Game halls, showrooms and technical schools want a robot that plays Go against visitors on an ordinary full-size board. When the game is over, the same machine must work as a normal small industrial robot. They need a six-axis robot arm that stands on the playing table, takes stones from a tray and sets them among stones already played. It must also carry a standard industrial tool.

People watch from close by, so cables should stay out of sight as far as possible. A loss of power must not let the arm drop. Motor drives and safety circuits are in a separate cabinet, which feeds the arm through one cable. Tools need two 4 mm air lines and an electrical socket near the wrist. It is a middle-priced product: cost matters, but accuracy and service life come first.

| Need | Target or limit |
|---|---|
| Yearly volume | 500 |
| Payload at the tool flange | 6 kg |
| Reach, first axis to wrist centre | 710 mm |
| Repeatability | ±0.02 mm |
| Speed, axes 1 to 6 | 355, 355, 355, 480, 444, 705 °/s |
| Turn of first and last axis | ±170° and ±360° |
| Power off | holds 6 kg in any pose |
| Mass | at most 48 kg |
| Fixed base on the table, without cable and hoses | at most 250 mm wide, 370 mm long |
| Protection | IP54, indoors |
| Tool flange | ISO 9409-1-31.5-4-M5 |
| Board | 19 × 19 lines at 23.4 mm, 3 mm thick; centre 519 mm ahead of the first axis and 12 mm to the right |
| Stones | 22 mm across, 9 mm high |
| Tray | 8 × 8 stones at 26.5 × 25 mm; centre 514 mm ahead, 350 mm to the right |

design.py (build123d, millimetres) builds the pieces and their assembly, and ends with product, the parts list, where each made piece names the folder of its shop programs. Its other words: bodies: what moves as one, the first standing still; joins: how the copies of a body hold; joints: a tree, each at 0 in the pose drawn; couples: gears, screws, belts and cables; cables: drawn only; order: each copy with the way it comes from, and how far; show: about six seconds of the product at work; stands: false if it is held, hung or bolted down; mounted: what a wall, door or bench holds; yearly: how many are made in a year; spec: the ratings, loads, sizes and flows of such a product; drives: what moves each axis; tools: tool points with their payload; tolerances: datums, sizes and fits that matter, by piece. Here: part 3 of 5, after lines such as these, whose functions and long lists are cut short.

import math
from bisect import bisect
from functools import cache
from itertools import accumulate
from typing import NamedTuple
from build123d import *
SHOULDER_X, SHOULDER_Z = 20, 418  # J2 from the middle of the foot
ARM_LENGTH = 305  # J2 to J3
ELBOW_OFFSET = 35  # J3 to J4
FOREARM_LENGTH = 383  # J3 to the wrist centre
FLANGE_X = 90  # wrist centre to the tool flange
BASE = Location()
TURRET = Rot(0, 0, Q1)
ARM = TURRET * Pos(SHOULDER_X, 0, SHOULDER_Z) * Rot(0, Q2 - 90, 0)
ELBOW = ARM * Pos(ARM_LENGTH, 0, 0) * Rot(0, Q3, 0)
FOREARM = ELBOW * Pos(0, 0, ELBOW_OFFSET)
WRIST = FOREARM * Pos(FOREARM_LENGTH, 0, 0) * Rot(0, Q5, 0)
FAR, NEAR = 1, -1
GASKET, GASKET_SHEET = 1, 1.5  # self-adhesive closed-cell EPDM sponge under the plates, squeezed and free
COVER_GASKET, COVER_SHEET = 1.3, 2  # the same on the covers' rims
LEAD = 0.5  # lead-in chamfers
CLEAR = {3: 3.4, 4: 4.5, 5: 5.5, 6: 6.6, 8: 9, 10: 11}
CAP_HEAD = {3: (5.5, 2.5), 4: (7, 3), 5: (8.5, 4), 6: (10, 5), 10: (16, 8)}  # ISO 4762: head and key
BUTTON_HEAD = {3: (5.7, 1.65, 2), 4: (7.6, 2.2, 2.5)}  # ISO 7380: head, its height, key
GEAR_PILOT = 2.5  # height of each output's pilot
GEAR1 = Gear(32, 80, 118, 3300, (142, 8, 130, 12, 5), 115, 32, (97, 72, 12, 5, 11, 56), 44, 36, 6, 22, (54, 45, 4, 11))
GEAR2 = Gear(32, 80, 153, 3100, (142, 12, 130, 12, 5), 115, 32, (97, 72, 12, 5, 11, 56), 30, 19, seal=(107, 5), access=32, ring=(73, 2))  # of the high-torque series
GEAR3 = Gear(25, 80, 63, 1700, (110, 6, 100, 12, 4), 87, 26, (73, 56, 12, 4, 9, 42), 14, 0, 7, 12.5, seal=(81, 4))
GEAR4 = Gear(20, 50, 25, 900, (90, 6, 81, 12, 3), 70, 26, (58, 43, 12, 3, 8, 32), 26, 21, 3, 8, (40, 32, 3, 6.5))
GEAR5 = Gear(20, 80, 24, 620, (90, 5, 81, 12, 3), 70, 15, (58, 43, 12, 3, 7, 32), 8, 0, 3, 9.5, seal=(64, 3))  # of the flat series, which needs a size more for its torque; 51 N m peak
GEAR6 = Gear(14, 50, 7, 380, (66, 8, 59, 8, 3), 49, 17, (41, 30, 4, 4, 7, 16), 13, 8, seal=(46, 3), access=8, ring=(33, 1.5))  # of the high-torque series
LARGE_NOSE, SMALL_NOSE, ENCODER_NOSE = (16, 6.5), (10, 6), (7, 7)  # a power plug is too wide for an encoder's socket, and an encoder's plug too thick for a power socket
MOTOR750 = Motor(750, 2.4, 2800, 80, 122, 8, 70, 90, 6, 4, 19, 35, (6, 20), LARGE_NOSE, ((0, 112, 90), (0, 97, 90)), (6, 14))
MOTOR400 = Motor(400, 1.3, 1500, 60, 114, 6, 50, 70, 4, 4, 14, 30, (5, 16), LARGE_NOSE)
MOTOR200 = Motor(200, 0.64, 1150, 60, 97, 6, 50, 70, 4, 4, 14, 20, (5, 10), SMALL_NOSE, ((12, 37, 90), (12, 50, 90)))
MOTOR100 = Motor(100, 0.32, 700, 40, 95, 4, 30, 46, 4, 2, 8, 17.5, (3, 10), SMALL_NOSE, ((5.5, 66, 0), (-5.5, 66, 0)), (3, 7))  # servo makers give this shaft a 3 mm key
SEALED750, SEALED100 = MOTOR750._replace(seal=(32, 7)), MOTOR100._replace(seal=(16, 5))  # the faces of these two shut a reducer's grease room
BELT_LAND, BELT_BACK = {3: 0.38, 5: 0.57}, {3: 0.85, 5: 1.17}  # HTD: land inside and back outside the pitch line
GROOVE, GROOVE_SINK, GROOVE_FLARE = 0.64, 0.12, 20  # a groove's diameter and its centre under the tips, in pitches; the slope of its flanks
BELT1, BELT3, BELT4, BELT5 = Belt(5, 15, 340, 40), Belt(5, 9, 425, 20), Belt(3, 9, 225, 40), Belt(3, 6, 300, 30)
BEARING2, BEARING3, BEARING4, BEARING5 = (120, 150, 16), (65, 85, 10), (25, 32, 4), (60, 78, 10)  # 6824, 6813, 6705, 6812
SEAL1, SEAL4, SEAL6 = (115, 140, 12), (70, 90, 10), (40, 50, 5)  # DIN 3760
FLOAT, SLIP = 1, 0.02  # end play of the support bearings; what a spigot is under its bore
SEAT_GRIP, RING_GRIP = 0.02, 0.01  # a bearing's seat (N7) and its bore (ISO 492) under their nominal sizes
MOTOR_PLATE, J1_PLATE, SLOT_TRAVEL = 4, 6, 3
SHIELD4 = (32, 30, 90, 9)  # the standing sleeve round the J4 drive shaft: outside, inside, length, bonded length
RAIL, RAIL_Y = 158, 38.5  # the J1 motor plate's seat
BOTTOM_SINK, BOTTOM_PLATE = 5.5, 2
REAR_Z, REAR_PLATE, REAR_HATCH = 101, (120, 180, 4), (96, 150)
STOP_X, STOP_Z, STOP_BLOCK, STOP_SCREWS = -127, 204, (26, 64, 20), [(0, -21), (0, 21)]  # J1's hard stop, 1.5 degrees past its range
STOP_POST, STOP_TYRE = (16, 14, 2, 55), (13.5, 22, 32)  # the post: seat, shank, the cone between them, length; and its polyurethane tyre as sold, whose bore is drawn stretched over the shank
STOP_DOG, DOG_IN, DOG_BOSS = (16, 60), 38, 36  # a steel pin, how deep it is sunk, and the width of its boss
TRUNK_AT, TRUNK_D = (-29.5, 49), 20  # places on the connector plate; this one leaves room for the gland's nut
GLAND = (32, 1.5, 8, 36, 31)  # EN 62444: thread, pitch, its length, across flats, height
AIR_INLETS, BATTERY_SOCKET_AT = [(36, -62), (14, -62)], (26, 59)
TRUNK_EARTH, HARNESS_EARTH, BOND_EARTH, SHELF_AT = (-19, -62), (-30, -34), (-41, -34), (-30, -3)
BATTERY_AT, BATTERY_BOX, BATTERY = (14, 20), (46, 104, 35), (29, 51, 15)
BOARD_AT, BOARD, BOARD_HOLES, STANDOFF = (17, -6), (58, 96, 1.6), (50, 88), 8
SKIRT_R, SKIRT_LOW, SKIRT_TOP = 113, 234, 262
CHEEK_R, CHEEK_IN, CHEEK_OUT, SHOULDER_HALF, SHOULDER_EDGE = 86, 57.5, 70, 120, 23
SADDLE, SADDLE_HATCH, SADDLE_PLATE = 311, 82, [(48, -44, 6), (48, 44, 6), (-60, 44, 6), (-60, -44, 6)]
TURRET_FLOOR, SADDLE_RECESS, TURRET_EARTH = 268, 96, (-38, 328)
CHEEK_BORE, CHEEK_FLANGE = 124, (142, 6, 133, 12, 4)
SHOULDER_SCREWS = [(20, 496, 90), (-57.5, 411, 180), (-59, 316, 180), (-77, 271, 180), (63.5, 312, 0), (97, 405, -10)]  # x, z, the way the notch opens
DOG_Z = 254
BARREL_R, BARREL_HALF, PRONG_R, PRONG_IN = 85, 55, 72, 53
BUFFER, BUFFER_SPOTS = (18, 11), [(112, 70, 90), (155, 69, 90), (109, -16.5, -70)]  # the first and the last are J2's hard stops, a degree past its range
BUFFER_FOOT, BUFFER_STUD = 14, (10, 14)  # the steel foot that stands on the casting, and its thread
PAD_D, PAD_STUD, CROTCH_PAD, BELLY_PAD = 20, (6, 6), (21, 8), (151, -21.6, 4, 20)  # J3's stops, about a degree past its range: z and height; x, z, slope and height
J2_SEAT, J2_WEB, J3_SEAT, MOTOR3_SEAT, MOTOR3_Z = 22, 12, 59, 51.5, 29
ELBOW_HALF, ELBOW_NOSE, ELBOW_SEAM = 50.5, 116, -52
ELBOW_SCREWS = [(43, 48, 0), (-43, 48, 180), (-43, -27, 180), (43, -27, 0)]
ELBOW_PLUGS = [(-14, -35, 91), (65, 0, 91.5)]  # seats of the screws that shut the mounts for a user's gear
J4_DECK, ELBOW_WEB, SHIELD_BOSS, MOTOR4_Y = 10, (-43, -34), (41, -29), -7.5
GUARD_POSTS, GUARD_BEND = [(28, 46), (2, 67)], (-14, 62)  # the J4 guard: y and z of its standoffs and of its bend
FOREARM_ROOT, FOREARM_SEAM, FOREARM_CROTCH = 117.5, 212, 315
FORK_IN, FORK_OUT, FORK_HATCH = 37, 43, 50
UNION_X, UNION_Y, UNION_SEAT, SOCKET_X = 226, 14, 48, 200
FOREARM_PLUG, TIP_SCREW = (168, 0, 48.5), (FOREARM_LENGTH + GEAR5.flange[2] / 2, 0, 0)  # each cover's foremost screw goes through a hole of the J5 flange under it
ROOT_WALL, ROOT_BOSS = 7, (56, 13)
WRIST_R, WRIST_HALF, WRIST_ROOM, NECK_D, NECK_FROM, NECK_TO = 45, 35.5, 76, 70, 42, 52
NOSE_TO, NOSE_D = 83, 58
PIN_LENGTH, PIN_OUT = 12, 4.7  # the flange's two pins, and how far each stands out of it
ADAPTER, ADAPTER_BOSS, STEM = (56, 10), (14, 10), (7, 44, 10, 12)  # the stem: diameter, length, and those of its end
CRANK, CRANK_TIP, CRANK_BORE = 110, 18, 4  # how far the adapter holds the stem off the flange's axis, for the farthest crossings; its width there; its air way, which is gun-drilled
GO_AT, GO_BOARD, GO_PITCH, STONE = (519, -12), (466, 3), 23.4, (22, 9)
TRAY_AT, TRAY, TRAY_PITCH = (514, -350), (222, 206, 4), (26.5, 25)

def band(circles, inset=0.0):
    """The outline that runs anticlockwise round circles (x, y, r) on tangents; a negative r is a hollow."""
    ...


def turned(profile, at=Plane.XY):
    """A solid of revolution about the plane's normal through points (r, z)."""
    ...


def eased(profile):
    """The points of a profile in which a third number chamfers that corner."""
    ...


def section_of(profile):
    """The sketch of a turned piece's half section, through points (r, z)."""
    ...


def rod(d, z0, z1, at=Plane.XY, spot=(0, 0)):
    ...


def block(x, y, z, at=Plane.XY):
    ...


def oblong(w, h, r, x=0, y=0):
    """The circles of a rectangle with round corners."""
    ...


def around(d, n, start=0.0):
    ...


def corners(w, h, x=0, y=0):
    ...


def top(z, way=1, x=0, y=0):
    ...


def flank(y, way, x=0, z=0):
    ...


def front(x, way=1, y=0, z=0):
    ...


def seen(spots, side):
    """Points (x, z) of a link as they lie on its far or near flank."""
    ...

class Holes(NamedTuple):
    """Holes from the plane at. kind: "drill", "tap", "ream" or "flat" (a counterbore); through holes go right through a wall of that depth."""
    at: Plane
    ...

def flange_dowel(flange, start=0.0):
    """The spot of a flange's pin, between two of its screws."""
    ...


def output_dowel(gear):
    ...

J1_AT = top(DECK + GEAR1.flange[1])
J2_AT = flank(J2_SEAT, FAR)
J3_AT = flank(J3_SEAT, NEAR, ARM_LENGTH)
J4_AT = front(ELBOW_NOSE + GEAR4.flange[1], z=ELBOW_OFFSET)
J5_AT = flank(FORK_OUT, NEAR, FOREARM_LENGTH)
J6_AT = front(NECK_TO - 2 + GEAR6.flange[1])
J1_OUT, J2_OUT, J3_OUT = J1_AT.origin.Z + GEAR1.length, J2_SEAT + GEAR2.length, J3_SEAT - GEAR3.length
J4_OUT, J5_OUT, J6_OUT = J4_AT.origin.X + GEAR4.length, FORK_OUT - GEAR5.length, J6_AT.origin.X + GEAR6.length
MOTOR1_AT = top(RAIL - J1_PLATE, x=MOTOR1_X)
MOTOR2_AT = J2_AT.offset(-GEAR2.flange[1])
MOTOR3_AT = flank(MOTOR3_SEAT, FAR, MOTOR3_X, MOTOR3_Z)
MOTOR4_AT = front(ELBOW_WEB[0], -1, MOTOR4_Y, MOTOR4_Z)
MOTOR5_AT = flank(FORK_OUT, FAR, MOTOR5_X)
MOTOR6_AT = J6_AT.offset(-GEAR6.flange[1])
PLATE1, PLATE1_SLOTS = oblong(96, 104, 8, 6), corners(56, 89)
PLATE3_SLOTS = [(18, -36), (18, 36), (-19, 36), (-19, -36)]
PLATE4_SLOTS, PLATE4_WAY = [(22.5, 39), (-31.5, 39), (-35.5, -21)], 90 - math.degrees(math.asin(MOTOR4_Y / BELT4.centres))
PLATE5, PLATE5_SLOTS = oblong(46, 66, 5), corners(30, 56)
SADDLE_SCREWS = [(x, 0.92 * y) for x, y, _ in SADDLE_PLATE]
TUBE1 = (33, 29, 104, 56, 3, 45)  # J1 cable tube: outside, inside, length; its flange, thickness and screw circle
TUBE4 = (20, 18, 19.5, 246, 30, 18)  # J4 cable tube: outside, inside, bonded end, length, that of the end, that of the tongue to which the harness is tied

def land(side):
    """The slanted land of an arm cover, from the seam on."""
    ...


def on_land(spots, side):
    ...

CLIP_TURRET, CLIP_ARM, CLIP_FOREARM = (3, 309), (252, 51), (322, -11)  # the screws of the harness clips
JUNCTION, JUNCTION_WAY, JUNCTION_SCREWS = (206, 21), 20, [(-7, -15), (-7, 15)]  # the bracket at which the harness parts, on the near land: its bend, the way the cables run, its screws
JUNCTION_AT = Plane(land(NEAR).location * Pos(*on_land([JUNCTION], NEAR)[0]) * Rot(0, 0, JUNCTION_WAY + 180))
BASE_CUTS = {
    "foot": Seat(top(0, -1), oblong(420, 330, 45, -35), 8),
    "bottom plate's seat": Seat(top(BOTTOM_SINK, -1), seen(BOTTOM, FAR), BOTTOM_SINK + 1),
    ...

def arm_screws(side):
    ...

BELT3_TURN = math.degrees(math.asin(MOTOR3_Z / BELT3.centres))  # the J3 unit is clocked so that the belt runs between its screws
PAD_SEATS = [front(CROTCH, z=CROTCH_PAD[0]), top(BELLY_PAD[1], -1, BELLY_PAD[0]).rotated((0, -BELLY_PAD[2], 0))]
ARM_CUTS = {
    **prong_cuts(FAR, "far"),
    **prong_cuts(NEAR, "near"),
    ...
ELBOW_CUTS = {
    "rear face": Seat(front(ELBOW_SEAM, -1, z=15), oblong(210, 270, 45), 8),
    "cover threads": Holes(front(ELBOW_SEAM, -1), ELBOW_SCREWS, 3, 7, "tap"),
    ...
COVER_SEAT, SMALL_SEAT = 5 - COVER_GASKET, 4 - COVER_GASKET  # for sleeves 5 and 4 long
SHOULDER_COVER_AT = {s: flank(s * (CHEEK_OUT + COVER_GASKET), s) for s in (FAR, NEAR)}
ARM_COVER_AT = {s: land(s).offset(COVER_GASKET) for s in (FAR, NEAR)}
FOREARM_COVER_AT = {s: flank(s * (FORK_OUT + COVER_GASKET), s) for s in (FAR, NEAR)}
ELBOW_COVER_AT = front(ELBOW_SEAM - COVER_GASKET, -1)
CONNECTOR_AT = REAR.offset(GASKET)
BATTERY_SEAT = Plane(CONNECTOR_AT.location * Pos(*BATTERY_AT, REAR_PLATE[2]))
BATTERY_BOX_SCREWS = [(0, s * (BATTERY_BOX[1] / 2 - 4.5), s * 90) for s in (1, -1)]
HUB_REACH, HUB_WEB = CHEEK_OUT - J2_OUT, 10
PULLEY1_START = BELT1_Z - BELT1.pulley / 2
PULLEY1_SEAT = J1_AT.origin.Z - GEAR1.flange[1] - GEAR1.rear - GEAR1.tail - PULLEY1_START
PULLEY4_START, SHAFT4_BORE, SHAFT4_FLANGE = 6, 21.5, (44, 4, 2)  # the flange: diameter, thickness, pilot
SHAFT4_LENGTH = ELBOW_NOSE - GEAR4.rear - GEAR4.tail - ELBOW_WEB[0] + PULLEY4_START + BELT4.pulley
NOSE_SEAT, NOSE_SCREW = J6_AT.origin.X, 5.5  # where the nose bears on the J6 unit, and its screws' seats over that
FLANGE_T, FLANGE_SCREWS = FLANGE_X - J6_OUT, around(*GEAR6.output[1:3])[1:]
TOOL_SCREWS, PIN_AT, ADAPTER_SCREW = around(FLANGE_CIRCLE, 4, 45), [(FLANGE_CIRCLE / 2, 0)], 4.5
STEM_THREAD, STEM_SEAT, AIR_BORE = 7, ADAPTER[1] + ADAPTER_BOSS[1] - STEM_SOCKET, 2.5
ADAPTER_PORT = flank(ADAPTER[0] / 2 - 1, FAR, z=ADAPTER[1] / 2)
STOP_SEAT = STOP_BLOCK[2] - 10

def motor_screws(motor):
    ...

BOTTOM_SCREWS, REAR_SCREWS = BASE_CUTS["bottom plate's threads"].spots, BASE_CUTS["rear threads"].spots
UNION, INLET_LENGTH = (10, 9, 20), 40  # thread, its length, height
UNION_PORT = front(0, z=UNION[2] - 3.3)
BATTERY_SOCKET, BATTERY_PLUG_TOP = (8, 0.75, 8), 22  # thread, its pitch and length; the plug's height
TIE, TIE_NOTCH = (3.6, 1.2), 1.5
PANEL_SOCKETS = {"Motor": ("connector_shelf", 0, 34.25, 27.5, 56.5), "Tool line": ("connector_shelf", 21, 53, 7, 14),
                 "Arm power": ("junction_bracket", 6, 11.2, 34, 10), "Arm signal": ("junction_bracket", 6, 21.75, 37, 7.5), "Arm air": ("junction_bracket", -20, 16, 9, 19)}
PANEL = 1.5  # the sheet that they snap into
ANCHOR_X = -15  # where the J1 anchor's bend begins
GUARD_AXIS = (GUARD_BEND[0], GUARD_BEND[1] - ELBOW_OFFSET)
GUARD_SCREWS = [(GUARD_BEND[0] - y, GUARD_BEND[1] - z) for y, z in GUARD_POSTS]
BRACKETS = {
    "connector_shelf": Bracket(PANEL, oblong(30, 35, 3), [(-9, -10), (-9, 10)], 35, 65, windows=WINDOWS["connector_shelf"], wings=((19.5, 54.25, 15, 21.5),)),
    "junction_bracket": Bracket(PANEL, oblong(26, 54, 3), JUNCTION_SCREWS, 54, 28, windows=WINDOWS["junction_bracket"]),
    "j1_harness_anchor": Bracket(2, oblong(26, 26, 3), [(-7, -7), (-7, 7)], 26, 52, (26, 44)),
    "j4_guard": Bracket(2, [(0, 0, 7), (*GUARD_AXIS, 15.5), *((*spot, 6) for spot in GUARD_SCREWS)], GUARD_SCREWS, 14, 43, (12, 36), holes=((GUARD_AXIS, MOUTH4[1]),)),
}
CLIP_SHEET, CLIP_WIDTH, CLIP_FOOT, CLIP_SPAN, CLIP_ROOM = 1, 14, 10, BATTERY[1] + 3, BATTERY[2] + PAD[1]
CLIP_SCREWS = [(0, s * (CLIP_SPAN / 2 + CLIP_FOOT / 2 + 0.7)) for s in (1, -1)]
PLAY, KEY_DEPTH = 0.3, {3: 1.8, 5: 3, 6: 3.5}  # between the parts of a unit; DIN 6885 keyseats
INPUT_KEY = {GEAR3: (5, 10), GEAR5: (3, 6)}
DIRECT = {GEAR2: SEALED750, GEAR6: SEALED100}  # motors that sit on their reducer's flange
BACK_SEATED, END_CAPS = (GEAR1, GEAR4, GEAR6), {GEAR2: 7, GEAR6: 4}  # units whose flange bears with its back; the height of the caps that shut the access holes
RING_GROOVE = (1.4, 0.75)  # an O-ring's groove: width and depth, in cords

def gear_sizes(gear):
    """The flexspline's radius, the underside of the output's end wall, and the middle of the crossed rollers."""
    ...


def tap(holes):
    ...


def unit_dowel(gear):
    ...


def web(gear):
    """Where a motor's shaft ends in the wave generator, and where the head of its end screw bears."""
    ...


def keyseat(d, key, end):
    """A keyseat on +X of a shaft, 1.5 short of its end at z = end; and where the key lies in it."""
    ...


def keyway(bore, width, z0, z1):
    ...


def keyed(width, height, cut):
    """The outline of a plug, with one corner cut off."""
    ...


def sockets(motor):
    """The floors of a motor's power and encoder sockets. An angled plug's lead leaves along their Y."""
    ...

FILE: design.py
@cache
def make_motor_case(motor):
    stator, head = 0.68 * motor.length, CAP_HEAD[motor.thread][0]
    with BuildPart() as case:
        with BuildSketch():
            RectangleRounded(motor.frame, motor.frame, motor.frame / 12)
            Circle(motor.circle / 2 + motor.thread + 1.5, mode=Mode.INTERSECT)
        extrude(amount=-stator)
        with BuildSketch(top(-motor.flange)):  # room for screws and key along the corners
            with PolarLocations(motor.circle / 2 + head, 4, 45):
                SlotCenterToCenter(2 * head, head + 1)
        extrude(amount=-stator, mode=Mode.SUBTRACT)
        cap = min(motor.frame / 2 - 1, motor.circle / 2 - 2.5)
        revolve(section_of([(0, -motor.length), (cap, -motor.length, 2), (cap, -stator), (0, -stator)]), Axis.Z)  # brake and encoder
        revolve(section_of([(0, 0), ((motor.pilot - SLIP) / 2, 0), ((motor.pilot - SLIP) / 2, 2.5, LEAD), (0, 2.5)]), Axis.Z)
        for at, (w, h) in zip(sockets(motor), (motor.nose, ENCODER_NOSE)):
            add(block((-w / 2 - 1, w / 2 + 1), (-h / 2 - 3, h / 2 + 1), (-3, 5), at))  # the socket's shell
        if motor.seal:
            add(rod(motor.seal[0], 2.5 - motor.seal[1], 3), mode=Mode.SUBTRACT)
        add([rod(motor.shaft + 2 * PLAY, -motor.flange, 3), rod(motor.frame / 2 + 2 * PLAY, 4 - stator - PLAY, -motor.flange)], mode=Mode.SUBTRACT)
        add([rod(CLEAR[motor.thread], -motor.flange, 0, spot=s) for s in motor_screws(motor)], mode=Mode.SUBTRACT)
        for at, (w, h) in zip(sockets(motor), (motor.nose, ENCODER_NOSE)):
            with BuildSketch(at):
                Polygon(*keyed(w, h, 1.2), align=None)
            extrude(amount=6, mode=Mode.SUBTRACT)
            add([block((-1.7, 1.7), (-h / 2 - reach, 0), (0, height), at) for reach, height in ((1.5, 6), (2.1, 1.6))], mode=Mode.SUBTRACT)  # slot and catch for the plug's latch
    return case.part


def shaft_thread(motor):
    return [Holes(top(motor.reach), [(0, 0)], *motor.end)] if motor.end else []


@cache
def make_motor_rotor(motor):
    r, low = motor.shaft / 2, 4 - 0.68 * motor.length
    with BuildPart() as rotor:
        revolve(section_of([(0, low), (motor.frame / 4, low), (motor.frame / 4, -motor.flange - PLAY), (r, -motor.flange - PLAY), (r, motor.reach, LEAD), (0, motor.reach)]), Axis.Z)
        add(keyseat(motor.shaft, motor.key, motor.reach)[0], mode=Mode.SUBTRACT)
        tap(shaft_thread(motor))
    return rotor.part


def set_screw(belt, bore, key):
    """A pulley's set screw: its thread, and the plane of its tip."""
    return (4 if bore > 8 else 3), flank(bore / 2 - 0.5 * (not key), FAR, z=belt.pulley / 2)


def grooves(belt):
    """The HTD grooves of a pulley: a round root, and flanks that open toward the tips."""
    r, rise, flare = GROOVE * belt.pitch / 2, belt.pitch / 4, math.radians(GROOVE_FLARE)
    foot = (-r * math.sin(flare), r * math.cos(flare))
    mouth = (rise, foot[1] + (rise - foot[0]) * math.tan(flare))
    with BuildSketch() as sketch:
        with PolarLocations(belt.tips / 2 - GROOVE_SINK * belt.pitch, belt.teeth, 90):
            Circle(r)
            Polygon(foot, (foot[0], -foot[1]), (mouth[0], -mouth[1]), mouth, align=None)
    return sketch.sketch


@cache
def make_pulley(belt, bore, key=0, outer=False):
    """It has one flange, at its inner or its outer end. A belt's two pulleys have theirs on opposite sides, so it slides on straight and is guided both ways."""
    thread, tip = set_screw(belt, bore, key)
    r, end = belt.tips / 2, belt.pulley
    rim = [(r, 0), (r, end - 1), (r + 2.2, end - 1), (r + 2.2, end)] if outer else [(r + 2.2, 0), (r + 2.2, 1), (r, 1), (r, end)]
    with BuildPart() as pulley:
        revolve(section_of([(bore / 2, 0, 0.3), *rim, (bore / 2, end, 0.3)]), Axis.Z)
        extrude(Pos(0, 0, 0 if outer else 1) * grooves(belt), end - 1, mode=Mode.SUBTRACT)
        add([rod(thread, -1, r, tip), *([keyway(bore, key, 0, end)] if key else [])], mode=Mode.SUBTRACT)
    return pulley.part


def make_j1_pulley():
    """Bored and drilled to suit the hollow input of the J1 unit."""
    r, pilot, end = BELT1.tips / 2, (GEAR1.end[0] + SLIP) / 2, PULLEY1_SEAT + 3
    with BuildPart() as pulley:
        revolve(section_of([(GEAR1.bore / 2, 0, LEAD), (r, 0), (r, BELT1.pulley), (r + 3, BELT1.pulley), (r + 3, end, LEAD), (pilot, end, LEAD), (pilot, PULLEY1_SEAT), (GEAR1.bore / 2, PULLEY1_SEAT, LEAD)]), Axis.Z)
        extrude(grooves(BELT1), BELT1.pulley, mode=Mode.SUBTRACT)
        add([rod(CLEAR[GEAR1.end[2]], 0, PULLEY1_SEAT, spot=spot) for spot in around(GEAR1.end[1], 6)], mode=Mode.SUBTRACT)
    return pulley.part


def make_set_screw(belt, bore, key=0):
    thread, tip = set_screw(belt, bore, key)
    with BuildPart() as screw:
        add(turned(eased([(0, 0), (thread / 2, 0, 0.6), (thread / 2, 4.5, 0.2), (0, 4.5)]), tip))
        with BuildSketch(tip.offset(4.5)):
            RegularPolygon(thread / 4, 6, major_radius=False)
        extrude(amount=-2, mode=Mode.SUBTRACT)
    return screw.part


def make_belt(belt):
    """On pulleys at the origin and on +X."""
    r, pitch_r = belt.tips / 2, belt.teeth * belt.pitch / 2 / math.pi
    teeth = []
    for k in range(round(belt.length / belt.pitch)):
        side, s = divmod(k * belt.pitch, belt.length / 2)
        turn, way = max(s - belt.centres, 0) / pitch_r, 1 - 2 * side
        teeth.append((belt.centres * side + way * (min(s, belt.centres) + (r - GROOVE_SINK * belt.pitch) * math.sin(turn)), way * (r - GROOVE_SINK * belt.pitch) * math.cos(turn)))
    with BuildPart() as loop:
        with BuildSketch(top(1.5)):
            with Locations((belt.centres / 2, 0)):
                SlotCenterToCenter(belt.centres, 2 * (pitch_r + BELT_BACK[belt.pitch]))
                SlotCenterToCenter(belt.centres, 2 * r, mode=Mode.SUBTRACT)
            with Locations(*teeth):
                Circle(GROOVE * belt.pitch / 2 - 0.1)
        extrude(amount=belt.width)
    return loop.part

# ---------------------------------------------------------------- bought: bearings, seals, screws, fittings
def make_bearing_ring(size, outer):
    (bore, d, b), way = size, 1 if outer else -1
    mid, ball = (bore + d) / 4, (d - bore) / 8
    face, lip = (d if outer else bore - RING_GRIP) / 2, mid + way * 0.1
    with BuildPart() as ring:
        revolve(section_of([(face, 0, 0.04 * b), (face, b, 0.04 * b), (mid + way * ball, b), (mid + way * ball, b - 0.3), (lip, b - 0.3), (lip, b / 2 + ball), (lip + ball, b / 2), (lip, b / 2 - ball), (lip, 0.3), (mid + way * ball, 0.3), (mid + way * ball, 0)]), Axis.Z)
    return ring.part


def make_seal(size):
    """DIN 3760 type A; its closed side is z = 0."""
    r, d, b = size[0] / 2, size[1] / 2, size[2]
    with BuildPart() as seal:
        revolve(section_of([(r + 0.1 * b, 0), (d, 0), (d, b, 0.05 * b), (d - 0.18 * b, b), (d - 0.18 * b, 0.2 * b), (r + 0.3 * b, 0.2 * b), (r + 0.3 * b, 0.85 * b), (r + 0.12 * b, 0.85 * b), (r - 0.2, 0.65 * b), (r + 0.1 * b, 0.35 * b)]), Axis.Z)
    return seal.part


@cache
def make_screw(standard, thread, length):
    """An ISO 4762 cap screw or an ISO 7380 button screw."""
    if standard == "ISO4762":
        (head, key), height = CAP_HEAD[thread], thread
        crown = [(head / 2, height, 0.08 * thread)]
    else:
        head, height, key = BUTTON_HEAD[thread]
        crown = [(head / 2, 0.15 * height), (0.45 * head, 0.4 * height), (0.35 * head, 0.75 * height), (0.21 * head, height)]
    with BuildPart() as screw:
        revolve(section_of([(0, -length), (thread / 2, -length, 0.12 * thread), (thread / 2, 0), (head / 2, 0), *crown, (0, height)]), Axis.Z)
        with BuildSketch(top(height)):
            RegularPolygon(key / 2, 6, major_radius=False)
        extrude(amount=-0.55 * height, mode=Mode.SUBTRACT)
    return screw.part


def bought_round(profile, hexagon=None):
    """A turned fitting; hexagon: across flats, from, to."""
    with BuildPart() as fitting:
        revolve(section_of(profile), Axis.Z)
        if hexagon:
            with BuildSketch(top(hexagon[1])):
                Circle(hexagon[0])
                RegularPolygon(hexagon[0] / 2, 6, major_radius=False, mode=Mode.SUBTRACT)
            extrude(amount=hexagon[2] - hexagon[1], mode=Mode.SUBTRACT)
    return fitting.part


def make_buffer():
    """A stop bolt with a hexagon socket; its polyurethane head has a steel core, and stands on a steel foot as high as the cover's seat."""
    (d, height), (thread, stud), foot = BUFFER, BUFFER_STUD, COVER_GASKET + COVER_SEAT
    head = [(r, foot + share * height) for r, share in ((d / 2, 0), (d / 2, 0.65), (0.44 * d, 0.88), (0.3 * d, 1), (0, 1))]
    with BuildPart() as buffer:
        revolve(section_of([(0, -stud), (thread / 2, -stud, LEAD), (thread / 2, 0), (BUFFER_FOOT / 2, 0), (BUFFER_FOOT / 2, foot), *head]), Axis.Z)
        with BuildSketch(top(foot + height)):
            RegularPolygon(3, 6, major_radius=False)
        extrude(amount=-6, mode=Mode.SUBTRACT)
    return buffer.part


def make_stop_pad(height):
    thread, stud = PAD_STUD
    return bought_round([(0, -stud), (thread / 2, -stud, LEAD), (thread / 2, 0), (PAD_D / 2, 0), (PAD_D / 2, height, 1), (0, height)])


def make_bush(size):
    """Its flange bears on z = 0, and it is a press fit."""
    bore, d, length, flange, t = size
    r, inner = d / 2 + 0.05, bore / 2 + 0.05
    return bought_round([(inner, -t, 0.5), (flange / 2, -t), (flange / 2, 0), (r, 0), (r, length - t, 0.3), (inner, length - t, 0.3)])


def make_end_cap(gear):
    r, height = gear.access / 2, END_CAPS[gear]
    return bought_round([(0, height - 1), (r - 1.5, height - 1), (r - 1.5, 0), (r, 0, 0.4), (r, height), (0, height)])


def make_o_ring(size):
    bore, cord = size
    with BuildPart() as ring:
        Torus((bore + cord) / 2, cord / 2)
    return ring.part


@cache
def make_pin(d, length):
    r = (d + 0.012) / 2  # m6
    return bought_round([(0, 0), (r, 0, 0.4), (r, length, 0.4), (0, length)])


@cache
def make_ring(bore, d, length):
    return bought_round([(bore / 2, 0), (d / 2, 0), (d / 2, length), (bore / 2, length)])


def make_standoff():
    return bought_round([(0, -4), (1.5, -4, 0.3), (1.5, 0), (3.15, 0), (3.15, STANDOFF), (1.5, STANDOFF), (1.5, STANDOFF - 6), (0, STANDOFF - 6)], (5.5, 0, STANDOFF))


# The J4 guard's standoffs
POST_M = 4  # both threads, major diameter
POST_PITCH = 0.7  # thread pitch
POST_L = 20  # length of the hexagon, the height that it gives
POST_STUD = 8  # stud length
POST_AF = 7  # width across flats
POST_DEPTH = 8  # female thread depth


def make_post_standoff():
    up, down = (Align.CENTER, Align.CENTER, Align.MIN), (Align.CENTER, Align.CENTER, Align.MAX)
    with BuildPart() as standoff:
        Cylinder(0.59 * POST_AF, POST_L, align=up)
        chamfer(standoff.edges().filter_by(GeomType.CIRCLE), 0.08 * POST_AF)  # turned ends, which cut the hexagon's corners
        with BuildSketch():
            RegularPolygon(POST_AF / 2, 6, major_radius=False, rotation=30)
        extrude(amount=POST_L, mode=Mode.INTERSECT)
        with Locations((0, 0, POST_L)):
            Cylinder(POST_M / 2, POST_DEPTH, align=down, mode=Mode.SUBTRACT)  # female thread, at its major diameter
        Cylinder(POST_M / 2 - 0.65 * POST_PITCH, 1.5 * POST_PITCH, align=down)  # undercut
        with Locations((0, 0, -1.5 * POST_PITCH)):
            Cylinder(POST_M / 2, POST_STUD - 1.5 * POST_PITCH, align=down)  # stud
        chamfer(standoff.edges().group_by(Axis.Z)[0], 0.6 * POST_PITCH)
    return standoff.part


def union_profile(height, waist, head):
    d, stud = UNION[:2]
    return [(2.05, -stud), (d / 2, -stud, LEAD), (d / 2, 0), (7.4, 0), (7.4, 5), (waist / 2, 5), (waist / 2, height - head - 1), (7, height - head), (7, height, 1.2)]


def make_air_union():
    """A bulkhead union for 4 mm tube, with its outlet in the side of a swivel head."""
    with BuildPart() as union:
        add(bought_round([*union_profile(UNION[2], 9, 6.5), (0, UNION[2]), (0, UNION[2] - 2), (1.25, UNION[2] - 2), (1.25, 5), (2.05, 5)], (13, 0, 5)))
        add(rod(4.1, 0, 8, UNION_PORT), mode=Mode.SUBTRACT)
    return union.part


def make_air_inlet():
    """A bulkhead quick coupling for 4 mm tube."""
    return bought_round([*union_profile(INLET_LENGTH, 12, 16), (3, INLET_LENGTH), (3, 20), (1.25, 20), (1.25, 5), (2.05, 5)], (13, 0, 5))


def make_lock_nut():
    return bought_round([(UNION[0] / 2, 0), (8, 0), (8, 4), (UNION[0] / 2, 4)], (14, 0, 4))


def make_tool_socket():
    """IEC 61076-2-101, M12 A, on an M16 x 1.5 thread."""
    return bought_round([(0, -11), (2.2, -11), (2.2, -15), (8, -15, LEAD), (8, 0), (10, 0), (10, 4, LEAD), (6, 4), (6, -5), (4.2, -5), (4.2, 3), (0, 3)], (18, 0, 4))


def make_hole_plug():
    r = FORK_HATCH / 2
    return bought_round([(0, 0), (r - 3, 0), (r - 3, -9), (r - 0.6, -9), (r + 1, -6.3), (r + 1, -5.8), (r + 0.4, -5.8), (r + 0.4, 0), (r + 2.5, 0), (r + 2.5, 1.5, 0.8), (0, 1.5)])


def make_battery_socket():
    d, _, tail = BATTERY_SOCKET
    return bought_round([(0, -tail), (d / 2, -tail, LEAD), (d / 2, 0), (5, 0), (5, 2.5), (2.8, 2.5), (2.8, -3), (0, -3)], (9, 0, 2.5))


def make_battery_plug():
    return bought_round([(0, -3), (2.8, -3, 0.3), (2.8, 2.5), (3.8, 2.5), (3.8, BATTERY_PLUG_TOP - 6), (2.8, BATTERY_PLUG_TOP), (0, BATTERY_PLUG_TOP)])


def make_air_elbow():
    """Its tube leaves along -X."""
    with BuildPart() as elbow:
        revolve(section_of([(0, -4), (2.5, -4, 0.4), (2.5, 0), (3.9, 0), (3.9, 4), (4.5, 4), (4.5, 14, 1), (0, 14)]), Axis.Z)
        add(rod(8.6, 0, 14, front(0, -1, z=9)))
        add([rod(AIR_BORE, -4, 9), rod(AIR_BORE, 0, 6, front(0, -1, z=9)), rod(4.1, 5, 14, front(0, -1, z=9))], mode=Mode.SUBTRACT)
    return elbow.part


# The suction cup; its bellows give way when a stone lies high
CUP_D = 10  # lip diameter, free
CUP_H = 12  # height of the rubber
CUP_NECK = 3.5  # height of the neck
CUP_WALL = 1  # wall thickness at the neck
CUP_POST = 4  # diameter of the spigot that holds the cup
CUP_FOLDS = 1  # full folds above the lip: 1 is sold as 1.5 folds, 2 as 2.5
CUP_FOLD = 9.2  # diameter of the folds
CUP_DT = 5  # thread diameter, major
CUP_PITCH = 0.8  # thread pitch
CUP_LT = 4.5  # thread length
CUP_HEX = 8  # width across flats
CUP_HEX_H = 3  # height of the hexagon
CUP_BORE = 2  # suction bore


def make_cup_fitting():
    up, down = (Align.CENTER, Align.CENTER, Align.MIN), (Align.CENTER, Align.CENTER, Align.MAX)
    with BuildPart() as fitting:
        with BuildSketch():
            RegularPolygon(CUP_HEX / 2, 6, major_radius=False)
        extrude(amount=-CUP_HEX_H)
        Cylinder(CUP_DT / 2, CUP_LT, align=up)
        chamfer(fitting.faces().sort_by(Axis.Z)[-1].edges(), CUP_PITCH * 0.6)
        Cylinder(CUP_POST / 2, CUP_HEX_H + CUP_NECK, align=down)  # the spigot in the cup's neck
        Cylinder(CUP_BORE / 2, 100, mode=Mode.SUBTRACT)
    return fitting.part


def make_cup_cup():
    top, r = -CUP_HEX_H, CUP_POST / 2 + CUP_WALL
    pitch = (CUP_H - CUP_NECK) / (CUP_FOLDS + 0.6)
    outside = [(r, top), (r, top - CUP_NECK)]
    for k in range(CUP_FOLDS):  # out to the fold, in to the next waist
        z = top - CUP_NECK - k * pitch
        outside += [(CUP_FOLD / 2, z - 0.45 * pitch), (CUP_FOLD / 2, z - 0.55 * pitch), (r + 0.12 * CUP_D, z - pitch)]
    outside += [(CUP_D / 2, top - CUP_H)]
    with BuildPart() as cup:
        with BuildSketch(Plane.XZ):
            with BuildLine():
                Polyline(*outside, *[(x - CUP_WALL, z) for x, z in reversed(outside)], close=True)
            make_face()
        revolve(axis=Axis.Z)
    return cup.part


def make_gland():
    """Body, seal and dome nut in one; a spring in it takes the trunk's outer screen to the plate."""
    d, _, thread, flats, height = GLAND
    r = 0.575 * flats
    return bought_round([(13, -thread), (d / 2, -thread, LEAD), (d / 2, 0), (r, 0), (r, 7.4), (15.6, 7.4), (15.6, 11), (r, 11), (r, height - 7), (flats / 2, height - 5), (13, height), (TRUNK_D / 2, height), (TRUNK_D / 2, 12), (13, 10)], (flats, 0, height))


def make_gland_nut():
    return bought_round([(GLAND[0] / 2, 0), (0.575 * GLAND[3], 0), (0.575 * GLAND[3], 4), (GLAND[0] / 2, 4)], (GLAND[3], 0, 4))


SOCKET_TOP, SOCKET_MOUTH, PLUG_END = 12, -10, -24


def connector_size(name):
    """Its window's width and length."""
    return sorted(PANEL_SOCKETS[name][3:])


def make_panel_socket(name):
    """It snaps into its window from +Z; its flange bears on z = 0."""
    width, length = connector_size(name)
    w, end, under = width - 0.2, length / 2 - 0.1, -PANEL
    with BuildPart() as socket:
        add([block((-end + 2, end - 2), (-w / 2, w / 2), (SOCKET_MOUTH, SOCKET_TOP)), block((-end, end), (-w / 2, w / 2), (under + 0.2, 0)), block((-end - 1.5, end + 1.5), (-w / 2, w / 2), (0, 2))])
        with BuildSketch(Plane.XZ):
            for s in (1, -1):
                ear = [(end - 2.5, SOCKET_MOUTH), (end - 0.4, SOCKET_MOUTH), (end + 0.6, under - 0.05), (end - 0.3, under - 0.05), (end - 1.2, SOCKET_MOUTH + 1), (end - 2.5, SOCKET_MOUTH + 1)]
                Polygon(*[(s * x, z) for x, z in ear][::s], align=None)
        extrude(amount=2, both=True)
        with BuildSketch(top(under - 0.5)):
            Polygon(*keyed(length - 6, w - 2, 1.5), align=None)
        extrude(amount=SOCKET_MOUTH, mode=Mode.SUBTRACT)
    return socket.part


def make_panel_plug(name):
    """Its latch is left out."""
    width, length = connector_size(name)
    with BuildPart() as plug_:
        with BuildSketch(top(SOCKET_MOUTH)):
            Polygon(*keyed(length - 6.1, width - 2.3, 1.5), align=None)
        extrude(amount=-SOCKET_MOUTH - 2.1)
        with BuildSketch(top(SOCKET_MOUTH)):
            Rectangle(length - 4.2, width - 0.2)
        extrude(amount=PLUG_END - SOCKET_MOUTH)
    return plug_.part


# Screened cables for flexing: 4 x 0.75 + 2 x 0.25 mm2, 4 x 0.34 + 2 x 0.25, three pairs, eight cores; then air tube and earth wire
POWER_D, SMALL_POWER_D, SIGNAL_D, TOOL_D, AIR_D, EARTH_D = 6.5, 5.5, 4.5, 5, 4, 3.5
LEADS, BOOT_END = {LARGE_NOSE: POWER_D, SMALL_NOSE: SMALL_POWER_D, ENCODER_NOSE: SIGNAL_D}, 14


def boot(nose, angled):
    """The axis of a motor plug's boot, and the boot's diameter."""
    d = LEADS[nose] + 1.5
    return (flank(0, FAR, z=5.1 + d / 2) if angled else top(5)), d


@cache
def make_motor_plug(nose, angled):
    """A finger presses its latch to free it. The boot of an angled one lies along the motor."""
    (w, h), (axis, d) = nose, boot(nose, angled)
    back, height = -h / 2, 5.5 + d
    with BuildPart() as plug_:
        with BuildSketch():
            Polygon(*keyed(w - 0.1, h - 0.1, 1.2), align=None)
        extrude(amount=5)
        add([block((-w / 2 - 0.8, w / 2 + 0.8), (back, h / 2 + 0.8), (5, height)), rod(d, h / 2 if angled else d, BOOT_END, axis)])
        with BuildSketch(Plane.YZ):
            Polygon((back, height), (back - 1.4, height), (back - 1.4, 1.5), (back - 2, 1.5), (back - 1.3, 0.2), (back - 0.7, 0.2), (back - 0.7, height - 2), (back, height - 2), align=None)
        extrude(amount=1.5, both=True)
    return plug_.part


LUG = 0.8


def make_earth_lug():
    with BuildPart() as lug:
        with BuildSketch():
            with Locations((0, 3)):
                SlotOverall(14, 8, rotation=90)
            Circle(2.15, mode=Mode.SUBTRACT)
        extrude(amount=LUG)
        add(rod(3.6, 6, 13, flank(0, FAR, z=1.8)))
    return lug.part


CLIP_BAND, CLIP_TABS, CLIP_REACH = (12, 2.2), 1.6, 6  # a P-clip's width and thickness over its rubber, that of its two tabs, and from its screw to its loop


def make_p_clip(d):
    """DIN 3016-1, drawn shut. Its screw is at the origin, and the cables run along Y."""
    (width, t), r = CLIP_BAND, d / 2
    with BuildPart() as clip:
        with BuildSketch(Plane.XZ):
            with Locations((-5, 0)):
                Rectangle(r + t + CLIP_REACH + 5, CLIP_TABS, align=Align.MIN)
            with Locations((r + t + CLIP_REACH, r + t)):
                Circle(r + t)
                Circle(r, mode=Mode.SUBTRACT)
        extrude(amount=width / 2, both=True)
        add(rod(CLEAR[4], 0, CLIP_TABS), mode=Mode.SUBTRACT)
    return clip.part


def make_cable_tie(loop):
    """Drawn tight round circles (x, y, r); its head is on +X of the first."""
    x, y, r = loop[0]
    with BuildPart() as tie:
        with BuildSketch():
            add(Face(band(loop, -TIE[1])))
            with Locations((x + r + 1.5, y)):
                Rectangle(5, 6)
            add(Face(band(loop)), mode=Mode.SUBTRACT)
        extrude(amount=TIE[0] / 2, both=True)
    return tie.part


def bracket_loop(name, *bundle):
    """Round a bundle and the notched leg of a bracket."""
    bracket = BRACKETS[name]
    return [*bundle, *((bracket.thickness + 0.1, s * (bracket.width / 2 - TIE_NOTCH - 0.1), 0.15) for s in (1, -1))]


def make_battery():
    with BuildPart() as battery:
        Box(*BATTERY, align=(Align.CENTER, Align.CENTER, Align.MIN))
        fillet(edges().filter_by(Axis.Y), 5)
        chamfer(faces().filter_by(Plane.XZ).edges(), 1)
    return battery.part


# ---------------------------------------------------------------- what the robot works on
def make_go_board():
    side, t = GO_BOARD
    with BuildPart() as board:
        Box(side, side, t, align=(Align.CENTER, Align.CENTER, Align.MIN))
        with GridLocations(6 * GO_PITCH, 6 * GO_PITCH, 3, 3):
            add(rod(9, t - 0.8, t), mode=Mode.SUBTRACT)
        span, lines = (-9 * GO_PITCH - 0.6, 9 * GO_PITCH + 0.6), [(k * GO_PITCH - 0.6, k * GO_PITCH + 0.6) for k in range(-9, 10)]
        add([block(x, span, (t - 0.6, t)) for x in lines] + [block(span, y, (t - 0.6, t)) for y in lines], mode=Mode.SUBTRACT, clean=False)
    return board.part


def make_stone_tray():
    with BuildPart() as tray:
        Box(*TRAY, align=(Align.CENTER, Align.CENTER, Align.MIN))
        with Locations(top(TRAY[2])):
            with GridLocations(*TRAY_PITCH, 8, 8):
                Hole(STONE[0] / 2 - 1, TRAY[2] / 2)
    return tray.part


def make_stone():
    r, h = STONE[0] / 2, STONE[1]
    with BuildPart() as stone:
        with BuildSketch(Plane.XZ):
            with Locations((0, h / 2)):
                Ellipse(r, 0.53 * h)
                Rectangle(r, h, align=(Align.MIN, Align.CENTER), mode=Mode.INTERSECT)
        revolve(axis=Axis.Z)
    return stone.part


# ---------------------------------------------------------------- where the pieces sit
def on(link, plane, lift=0.0, spot=(0, 0)):
    """A place on a plane of a link."""
    return link * plane.location * Pos(*spot[:2], lift)


def way(place, direction=(0, 0, 1)):
    return [round(v, 9) + 0.0 for v in (place * Pos(*direction)).position - place.position]


def point(place, spot=(0, 0, 0)):
    return [round(v, 6) + 0.0 for v in (place * Pos(*spot)).position]


class Drive(NamedTuple):
    """The places of a joint's reducer and motor, of their shafts, and of the pulleys on these."""
    gear: Location
    motor: Location
    input: Location
    rotor: Location
    driven: Location = None
    driving: Location = None


def belt_drive(link, gear_at, motor_at, belt, start):
    """start: how far from the motor's flange its pulley begins."""
    along = (gear_at.origin - motor_at.origin).dot(motor_at.z_dir)
    driving = link * Plane(motor_at.offset(start).origin, x_dir=gear_at.origin - motor_at.offset(along).origin, z_dir=motor_at.z_dir).location
    driven = driving * Pos(belt.centres, 0, 0) * Rot(0, 0, -(-belt.centres / belt.pitch % 1) * 360 / belt.teeth)
    flip = 180 * (gear_at.z_dir.dot(motor_at.z_dir) < 0)
    return Drive(on(link, gear_at), on(link, motor_at), driven * Pos(0, 0, along - start) * Rot(flip, 0, 0), driving * Pos(0, 0, -start), driven, driving)


def direct_drive(link, gear_at, motor_at):
    return Drive(*[on(link, at) for at in (gear_at, motor_at)] * 2)


FLIP, HALF_TURN = Rot(180, 0, 0), Rot(0, 0, 180)
J1 = belt_drive(BASE, J1_AT, MOTOR1_AT, BELT1, PULLEY1_START - MOTOR1_AT.origin.Z)
J2 = direct_drive(ARM, J2_AT, MOTOR2_AT)
J3 = belt_drive(ARM, J3_AT, MOTOR3_AT, BELT3, J3_SEAT + GEAR3.flange[1] + GEAR3.rear + GEAR3.tail - BELT3.pulley - MOTOR3_SEAT)
J4 = belt_drive(ELBOW, J4_AT, MOTOR4_AT, BELT4, PULLEY4_START)
J5 = belt_drive(FOREARM, J5_AT, MOTOR5_AT, BELT5, MOTOR100.reach - BELT5.pulley)
J6 = direct_drive(WRIST, J6_AT, MOTOR6_AT)
MOTORS, DRIVES = (MOTOR750, SEALED750, MOTOR400, MOTOR200, MOTOR100, SEALED100), (J1, J2, J3, J4, J5, J6)
CARRIERS = ("base", "upper arm", "upper arm", "elbow", "forearm", "wrist")  # the link that carries each joint's motor
GEAR3_HOUSING, GEAR3_OUTPUT = J3.gear * Rot(0, 0, -BELT3_TURN), on(ELBOW, flank(J3_SEAT, NEAR))
GEAR1_OUTPUT, GEAR2_OUTPUT, GEAR5_OUTPUT = on(TURRET, J1_AT), on(TURRET, flank(J2_SEAT, FAR, SHOULDER_X, SHOULDER_Z)), on(WRIST, flank(FORK_OUT, NEAR))
CASES = CASE1, CASE2, CASE3, CASE4, CASE5, CASE6 = [drive.motor * Rot(0, 0, turn) for drive, turn in zip(DRIVES, (0, -90, 180, 0, 180, 180))]
HUB_AT, JOURNAL2_AT = (on(TURRET, flank(s * CHEEK_OUT, -s, SHOULDER_X, SHOULDER_Z)) for s in (FAR, NEAR))
JOURNAL3_AT, JOURNAL5_AT = on(ARM, flank(-J3_SEAT, FAR, ARM_LENGTH)) * Rot(0, 0, BELT3_TURN), on(FOREARM, flank(-FORK_OUT, FAR, FOREARM_LENGTH))
BEARING2_AT, BEARING3_AT, BEARING5_AT = on(ARM, flank(-BARREL_HALF, FAR)), on(ELBOW, flank(-ELBOW_HALF, FAR)), on(WRIST, flank(-WRIST_HALF, FAR))
SHIELD4_AT = on(ELBOW, front(SHIELD_BOSS[1] - SHIELD4[3], z=ELBOW_OFFSET))
BEARING4_AT = SHIELD4_AT * Pos(0, 0, -BEARING4[2])
GEAR_SEALS_AT = {k: place * Pos(0, 0, 2 * gear_sizes(gear)[2]) * FLIP for k, gear, place in ((2, GEAR2, J2.gear), (3, GEAR3, J3.gear), (5, GEAR5, J5.gear), (6, GEAR6, J6.gear))}
MOTOR_SEALS_AT = {k: drive.motor * Pos(0, 0, 2.5 - DIRECT[gear].seal[1]) for k, gear, drive in ((2, GEAR2, J2), (6, GEAR6, J6))}
RINGS_AT = {k: drive.motor * Pos(0, 0, RING_GROOVE[1] * gear.ring[1] / 2) for k, gear, drive in ((2, GEAR2, J2), (6, GEAR6, J6))}
LINER2_AT, LINER3_AT = JOURNAL2_AT * Pos(0, 0, -CHEEK_FLANGE[1]), JOURNAL3_AT * Pos(0, 0, -GEAR3.flange[1])
SHAFT4_AT = J4.driven * Pos(0, 0, BELT4.pulley - SHAFT4_LENGTH)
SEAL1_AT, SEAL4_AT, SEAL6_AT = on(TURRET, top(SKIRT_LOW)), on(FOREARM, front(J4_OUT - 10 - SEAL4[2])), on(WRIST, front(NOSE_TO, -1))
TUBE1_AT, TUBE4_AT = on(TURRET, top(TURRET_FLOOR)), on(FOREARM, front(J4_OUT + GEAR_PILOT + 0.5))
NOSE_AT, GEAR6_OUTPUT = J6.gear, J6.gear * Rot(0, 0, -90)
FLANGE_AT, ADAPTER_AT = (GEAR6_OUTPUT * Pos(0, 0, x - NOSE_SEAT) for x in (J6_OUT, FLANGE_X))
STEM_AT = ADAPTER_AT * Pos(0, -CRANK, STEM_SEAT)
CUP_AT, AIR_ELBOW_AT = STEM_AT * Pos(0, 0, STEM[1]) * FLIP, on(ADAPTER_AT, ADAPTER_PORT) * Rot(0, 0, -90)
PINS_AT = [FLANGE_AT * Pos(*PIN_AT[0], z) for z in (-PIN_OUT, FLANGE_T + PIN_OUT - PIN_LENGTH)]
STOP_AT, DOG_AT = on(BASE, top(STOP_Z, x=STOP_X)), on(TURRET, front(SKIRT_R - DOG_IN, z=DOG_Z))
TYRE_AT, PADS_AT = STOP_AT * Pos(0, 0, STOP_BLOCK[2] + STOP_POST[2]), [on(ARM, at) for at in PAD_SEATS]
SADDLE_AT, BOTTOM_AT, PLATE_AT = on(TURRET, top(SADDLE)), on(BASE, top(BOTTOM_SINK - GASKET, -1)), on(BASE, CONNECTOR_AT)
PLATE_OUTSIDE, PLATE_INSIDE = PLATE_AT * Pos(0, 0, REAR_PLATE[2]), lambda spot: PLATE_AT * Pos(*spot) * FLIP
BOX_AT, BOX_COVER = on(BASE, BATTERY_SEAT), on(BASE, BATTERY_SEAT, COVER_GASKET)
GLAND_AT, BOARD_PLACE = PLATE_OUTSIDE * Pos(*TRUNK_AT) * Rot(0, 0, 90), PLATE_INSIDE(BOARD_AT) * Pos(0, 0, STANDOFF)
SHELF_PLACE, ANCHOR_AT = PLATE_INSIDE(SHELF_AT) * Rot(0, 0, -90), on(BASE, top(RAIL - J1_PLATE, -1, ANCHOR_X))
JUNCTION_PLACE = on(ARM, JUNCTION_AT)
PANELS = {"connector_shelf": ("base", "Connector shelf", SHELF_PLACE), "junction_bracket": ("upper arm", "Junction bracket", JUNCTION_PLACE)}
PANEL_SOCKETS_AT = {name: on(PANELS[bracket][2], front(2 * PANEL, 1, y, z)) * Rot(0, 0, 90 * (height > width)) for name, (bracket, y, z, width, height) in PANEL_SOCKETS.items()}
GUARD_X = ELBOW_WEB[0] - POST_L - BRACKETS["j4_guard"].thickness
GUARD_AT = on(ELBOW, front(GUARD_X, 1, *GUARD_BEND)) * HALF_TURN
GUARD_POSTS_AT, BUSH4_AT = [ELBOW * place for place in ELBOW_CUTS["guard threads"].places()], GUARD_AT * Pos(*GUARD_AXIS)
PLUGS = {f"J{k} {kind} plug": (k, on(case, at), nose, k not in (1, 4))  # its joint, place and nose, and whether it is angled
         for k, (case, motor) in enumerate(zip(CASES, MOTORS), 1) for kind, at, nose in zip(("power", "encoder"), sockets(motor), (motor.nose, ENCODER_NOSE))}
SHOULDER_COVERS, ARM_COVERS, FOREARM_COVERS = ({s: on(link, at[s]) for s in (FAR, NEAR)} for link, at in ((TURRET, SHOULDER_COVER_AT), (ARM, ARM_COVER_AT), (FOREARM, FOREARM_COVER_AT)))
ELBOW_COVER = on(ELBOW, ELBOW_COVER_AT)
ON_COVER, ON_CASTING = Pos(0, 0, -COVER_SHEET), Pos(0, 0, -GASKET)  # a gasket is drawn free, from the face that it is stuck to
UNIONS_AT = [on(FOREARM, top(UNION_SEAT), spot=(UNION_X, s * UNION_Y)) for s in (FAR, NEAR)]
TOOL_SOCKET_AT, PLUG_AT = on(FOREARM, top(-UNION_SEAT, -1, SOCKET_X)), on(FOREARM, front(FOREARM_CROTCH))
BUFFERS_AT = [ARM * place for place in ARM_CUTS["buffer threads"].places()]
SPACERS_AT = {name: [place * Pos(*spot, -GASKET) for spot in spots] for name, place, spots in (("Bottom", BOTTOM_AT, BOTTOM_SCREWS), ("Connector", PLATE_AT, REAR_SCREWS))}
TOOTHED_WASHER = (4.3, 8, 1.2)  # it lies under its lug and cuts through the paint
EARTHS = {"Trunk": ("base", PLATE_INSIDE(TRUNK_EARTH) * HALF_TURN), "Harness": ("base", PLATE_INSIDE(HARNESS_EARTH)), "Bond": ("base", PLATE_INSIDE(BOND_EARTH)),
          "Base": ("base", on(BASE, BASE_CUTS["earth thread"].at) * Rot(0, 0, -90)), "Turret": ("turret", on(TURRET, flank(-CHEEK_OUT, NEAR), spot=TURRET_EARTH) * HALF_TURN)}
LUGS_AT = {name: place * Pos(0, 0, TOOTHED_WASHER[2]) for name, (_, place) in EARTHS.items()}
BATTERY_SOCKET_PLACE = PLATE_OUTSIDE * Pos(*BATTERY_SOCKET_AT)
BUNDLES = {"J1": 22, "J2": 22, "J3": 17, "J4": 14.5, "J5": 10}  # the harness's diameter at each joint; clips and ties are drawn shut on it
CLIPS = {"Turret clip": ("turret", BUNDLES["J2"], on(TURRET, flank(-CHEEK_OUT, NEAR), spot=CLIP_TURRET) * Rot(0, 0, -90)),
         "Arm clip": ("upper arm", BUNDLES["J3"], on(ARM, land(NEAR), spot=on_land([CLIP_ARM], NEAR)[0]) * Rot(0, 0, -90)),
         "Forearm clip": ("forearm", BUNDLES["J5"], on(FOREARM, flank(-FORK_OUT, NEAR), spot=CLIP_FOREARM) * Rot(0, 0, -90))}
PAST_J2 = [(-48.3, 11.8, 2.8), (-48.3, -12.3, 2.4)]  # the harness beside the J2 motor
TIES = {  # the link, what it is tied to, its length as bought, its loop, and its places
    "Base tie": ("base", "J1 harness anchor", 140, bracket_loop("j1_harness_anchor", (-ANCHOR_X, 0, BUNDLES["J1"] / 2)), [ANCHOR_AT * Pos(0, 0, z) for z in BRACKETS["j1_harness_anchor"].ties]),
    "J2 tie": ("upper arm", "J2 servo motor", 370, [(0, 0, MOTOR750.frame / 2 - 1), *PAST_J2], [on(ARM, flank(-CHEEK_OUT - CHEEK_FLANGE[1], NEAR))]),
    "Elbow tie": ("elbow", "J4 guard", 140, bracket_loop("j4_guard", (4 + BUNDLES["J4"] / 2, 0, BUNDLES["J4"] / 2)), [GUARD_AT * Pos(0, 0, z) for z in BRACKETS["j4_guard"].ties]),
    "Forearm tie": ("forearm", "J4 cable tube", 140, [(0, 0, TUBE4[2] / 2), (-0.1, TUBE4[2] / 2 - 0.15, 0.2), (0, 0, BUNDLES["J4"] / 2), (-0.1, 0.15 - TUBE4[2] / 2, 0.2)], [TUBE4_AT * Pos(0, 0, TUBE4[4] - 5) * Rot(0, 0, 90)]),
    "Wrist tie": ("wrist", "J6 servo motor", 200, [(23.1, -5.5, 3), (23.6, 5.5, 3.5), *oblong(40, 40, 3.3)[1:], oblong(40, 40, 3.3)[0]], [CASE6 * Pos(0, 0, 11 - MOTOR100.sockets[0][1])]),
}


def dowel_places(gear, housing, output=None):
    """The faces of the links that a unit's pins stand in."""
    flange = housing * Pos(*unit_dowel(gear)[0]) * (Pos(0, 0, -gear.flange[1]) if gear in BACK_SEATED else FLIP)
    return [flange, output * Pos(*output_dowel(gear)[0], gear.length) * FLIP] if output else [flange]

DOWELS = list(zip(  # the link, the piece that each pin is pressed into, and its place
    ("base", "turret", "upper arm", "turret", "turret", "upper arm", "elbow", "elbow", "forearm", "forearm", "wrist", "wrist"),
    ("Base", "Turret", "Upper arm", "J2 hub", "Turret", "Upper arm", "Elbow housing", "Elbow housing", "Forearm", "Forearm", "Wrist body", "Wrist body"),
    (*dowel_places(GEAR1, J1.gear, GEAR1_OUTPUT), *dowel_places(GEAR2, J2.gear, GEAR2_OUTPUT), HUB_AT * FLIP * Pos(*flange_dowel(CHEEK_FLANGE)[0]), *dowel_places(GEAR3, GEAR3_HOUSING, GEAR3_OUTPUT),
     *dowel_places(GEAR4, J4.gear, J4.gear), *dowel_places(GEAR5, J5.gear, GEAR5_OUTPUT), *dowel_places(GEAR6, J6.gear))))


def crossing(column, row):
    return Pos(GO_AT[0] + column * GO_PITCH, GO_AT[1] + row * GO_PITCH, GO_BOARD[1])


def key_at(shaft, motor):
    return shaft * keyseat(motor.shaft, motor.key, motor.reach)[1]


def input_key_at(shaft, gear):
    return shaft * keyseat(gear.shaft, INPUT_KEY[gear], -gear.flange[1] - gear.rear - gear.tail)[1]


class Screws(NamedTuple):
    """Screws whose heads bear on spots at the height lift over a place."""
    body: str
    thread: int
    length: float
    place: Location
    spots: list
    lift: float = 0
    standard: str = "ISO4762"


def flange_screws(body, length, place, flange, lift=0.0, start=0.0):
    return Screws(body, flange[4], length, place, around(flange[2], flange[3], start), lift)


def output_screws(body, length, output, gear, wall):
    return Screws(body, gear.output[3], length, output, around(*gear.output[1:3]), gear.length + wall)


def motor_bolts(body, length, drive, motor):
    return Screws(body, motor.thread, length, drive.motor * FLIP, seen(motor_screws(motor), FAR), motor.flange)


def fork_screws(place):
    """Those of a J5 flange; the cover's screw takes the foremost hole."""
    return Screws("forearm", GEAR5.flange[4], 10, place * FLIP, around(*GEAR5.flange[2:4])[1:], GEAR5.flange[1])


def plug_screw(body, link, spot):
    return Screws(body, 4, 6, on(link, top(spot[2])), [spot], 0, "ISO7380")


def end_screw(k, length, drive, gear):
    return Screws(f"J{k} input", DIRECT[gear].end[0], length, drive.input, [(0, 0)], web(gear)[1])


# Screws in metal go in with medium-strength thread lock, which also seals the threads that run through a wall.
# The screws of the plastic covers take none, as it cracks PC-ABS: they come with a dry nylon patch, and bear on steel sleeves
SCREWS = {
    "J1 pulley screw": Screws("J1 input", 4, 30, J1.driven * FLIP, around(GEAR1.end[1], 6)),
    "J1 flange screw": flange_screws("base", 20, J1.gear, GEAR1.flange),
    "J1 output screw": output_screws("turret", 20, GEAR1_OUTPUT, GEAR1, TURRET_FLOOR - J1_OUT),
    "J1 motor screw": motor_bolts("base", 14, J1, MOTOR750),
    "J1 plate screw": Screws("base", 5, 12, J1.motor * FLIP, PLATE1_SLOTS),
    "J1 tube screw": Screws("turret", 3, 10, TUBE1_AT, around(TUBE1[5], 3), TUBE1[4]),
    "J1 anchor screw": Screws("base", 4, 8, ANCHOR_AT, BRACKETS["j1_harness_anchor"].screws, BRACKETS["j1_harness_anchor"].thickness),
    "Stop screw": Screws("base", 10, 25, STOP_AT, STOP_SCREWS, STOP_SEAT),
    "Saddle screw": Screws("turret", 4, 8, SADDLE_AT, SADDLE_SCREWS, 2, "ISO7380"),
    "J2 flange screw": flange_screws("upper arm", 25, J2.gear * FLIP, GEAR2.flange, GEAR2.flange[1]),
    "J2 output screw": output_screws("turret", 20, GEAR2_OUTPUT, GEAR2, HUB_WEB),
    "J2 hub screw": flange_screws("turret", 16, HUB_AT * FLIP, CHEEK_FLANGE, CHEEK_FLANGE[1]),
    "J2 journal screw": flange_screws("turret", 16, JOURNAL2_AT * FLIP, CHEEK_FLANGE, CHEEK_FLANGE[1]),
    "J2 motor screw": motor_bolts("upper arm", 16, J2, MOTOR750),
    "J2 end screw": end_screw(2, 16, J2, GEAR2),
    "J3 flange screw": flange_screws("upper arm", 12, GEAR3_HOUSING * FLIP, GEAR3.flange, GEAR3.flange[1]),
    "J3 output screw": output_screws("elbow", 12, GEAR3_OUTPUT, GEAR3, 6),
    "J3 journal screw": flange_screws("upper arm", 12, JOURNAL3_AT * FLIP, GEAR3.flange, GEAR3.flange[1]),
    "J3 motor screw": motor_bolts("upper arm", 10, J3, MOTOR400),
    "J3 plate screw": Screws("upper arm", 4, 10, J3.motor, PLATE3_SLOTS, MOTOR_PLATE),
    "J4 shaft screw": Screws("J4 input", 3, 10, SHAFT4_AT, around(GEAR4.end[1], 6), SHAFT4_FLANGE[1]),
    "J4 flange screw": flange_screws("elbow", 12, J4.gear, GEAR4.flange),
    "J4 output screw": output_screws("forearm", 20, J4.gear, GEAR4, ROOT_BOSS[1]),
    "J4 motor screw": motor_bolts("elbow", 10, J4, MOTOR200),
    "J4 plate screw": Screws("elbow", 4, 10, J4.motor, PLATE4_SLOTS, MOTOR_PLATE),
    "J4 guard screw": Screws("elbow", 4, 8, GUARD_AT * FLIP, seen(GUARD_SCREWS, FAR)),
    "J5 flange screw": fork_screws(J5.gear),
    "J5 output screw": output_screws("wrist", 10, GEAR5_OUTPUT, GEAR5, 4),
    "J5 journal screw": fork_screws(JOURNAL5_AT),
    "J5 motor screw": motor_bolts("forearm", 8, J5, MOTOR100),
    "J5 plate screw": Screws("forearm", 3, 10, J5.motor, PLATE5_SLOTS, MOTOR_PLATE),
    "J6 motor screw": motor_bolts("wrist", 10, J6, MOTOR100),
    "J6 end screw": end_screw(6, 8, J6, GEAR6),
    "Nose screw": flange_screws("wrist", 20, NOSE_AT, GEAR6.flange, NOSE_SCREW, 22.5),
    "Tool flange screw": Screws("flange", 4, 12, FLANGE_AT, FLANGE_SCREWS, 6),
    "Adapter screw": Screws("flange", 5, 12, ADAPTER_AT, TOOL_SCREWS, ADAPTER_SCREW),
    "Shelf screw": Screws("base", 4, 5, SHELF_PLACE, BRACKETS["connector_shelf"].screws, BRACKETS["connector_shelf"].thickness),
    "Junction screw": Screws("upper arm", 4, 8, JUNCTION_PLACE, JUNCTION_SCREWS, PANEL, "ISO7380"),
    **{f"{name} earth screw": Screws(body, 4, 8 if name in ("Base", "Turret") else 6, LUGS_AT[name], [(0, 0)], LUG) for name, (body, _) in EARTHS.items()},
    "Board screw": Screws("base", 3, 6, BOARD_PLACE, corners(*BOARD_HOLES), BOARD[2]),
    "Battery clip screw": Screws("base", 3, 5, BOX_AT, CLIP_SCREWS, CLIP_SHEET),
    "Battery box screw": Screws("base", 3, 8, BOX_COVER, BATTERY_BOX_SCREWS, SMALL_SEAT),
    "Connector plate screw": Screws("base", 4, 12, PLATE_OUTSIDE, REAR_SCREWS),
    "Bottom screw": Screws("base", 4, 8, BOTTOM_AT, BOTTOM_SCREWS, BOTTOM_PLATE, "ISO7380"),
    **{f"{name} screw": Screws(body, 4, 8, place, [(0, 0)], CLIP_TABS) for name, (body, _, place) in CLIPS.items()},
    "Side mount screw": plug_screw("elbow", ELBOW, ELBOW_PLUGS[0]),
    "Top mount screw": plug_screw("elbow", ELBOW, ELBOW_PLUGS[1]),
    "Forearm mount screw": plug_screw("forearm", FOREARM, FOREARM_PLUG),
    "Elbow cover screw": Screws("elbow", 3, 10, ELBOW_COVER, ELBOW_SCREWS, SMALL_SEAT),
    **{f"{name} shoulder screw": Screws("turret", 4, 12, SHOULDER_COVERS[s], seen(SHOULDER_SCREWS, s), COVER_SEAT) for s, name in ((FAR, "Far"), (NEAR, "Near"))},
    **{f"{name} arm screw": Screws("upper arm", 3, 8, ARM_COVERS[s], on_land(arm_screws(s), s), SMALL_SEAT) for s, name in ((FAR, "Far"), (NEAR, "Near"))},
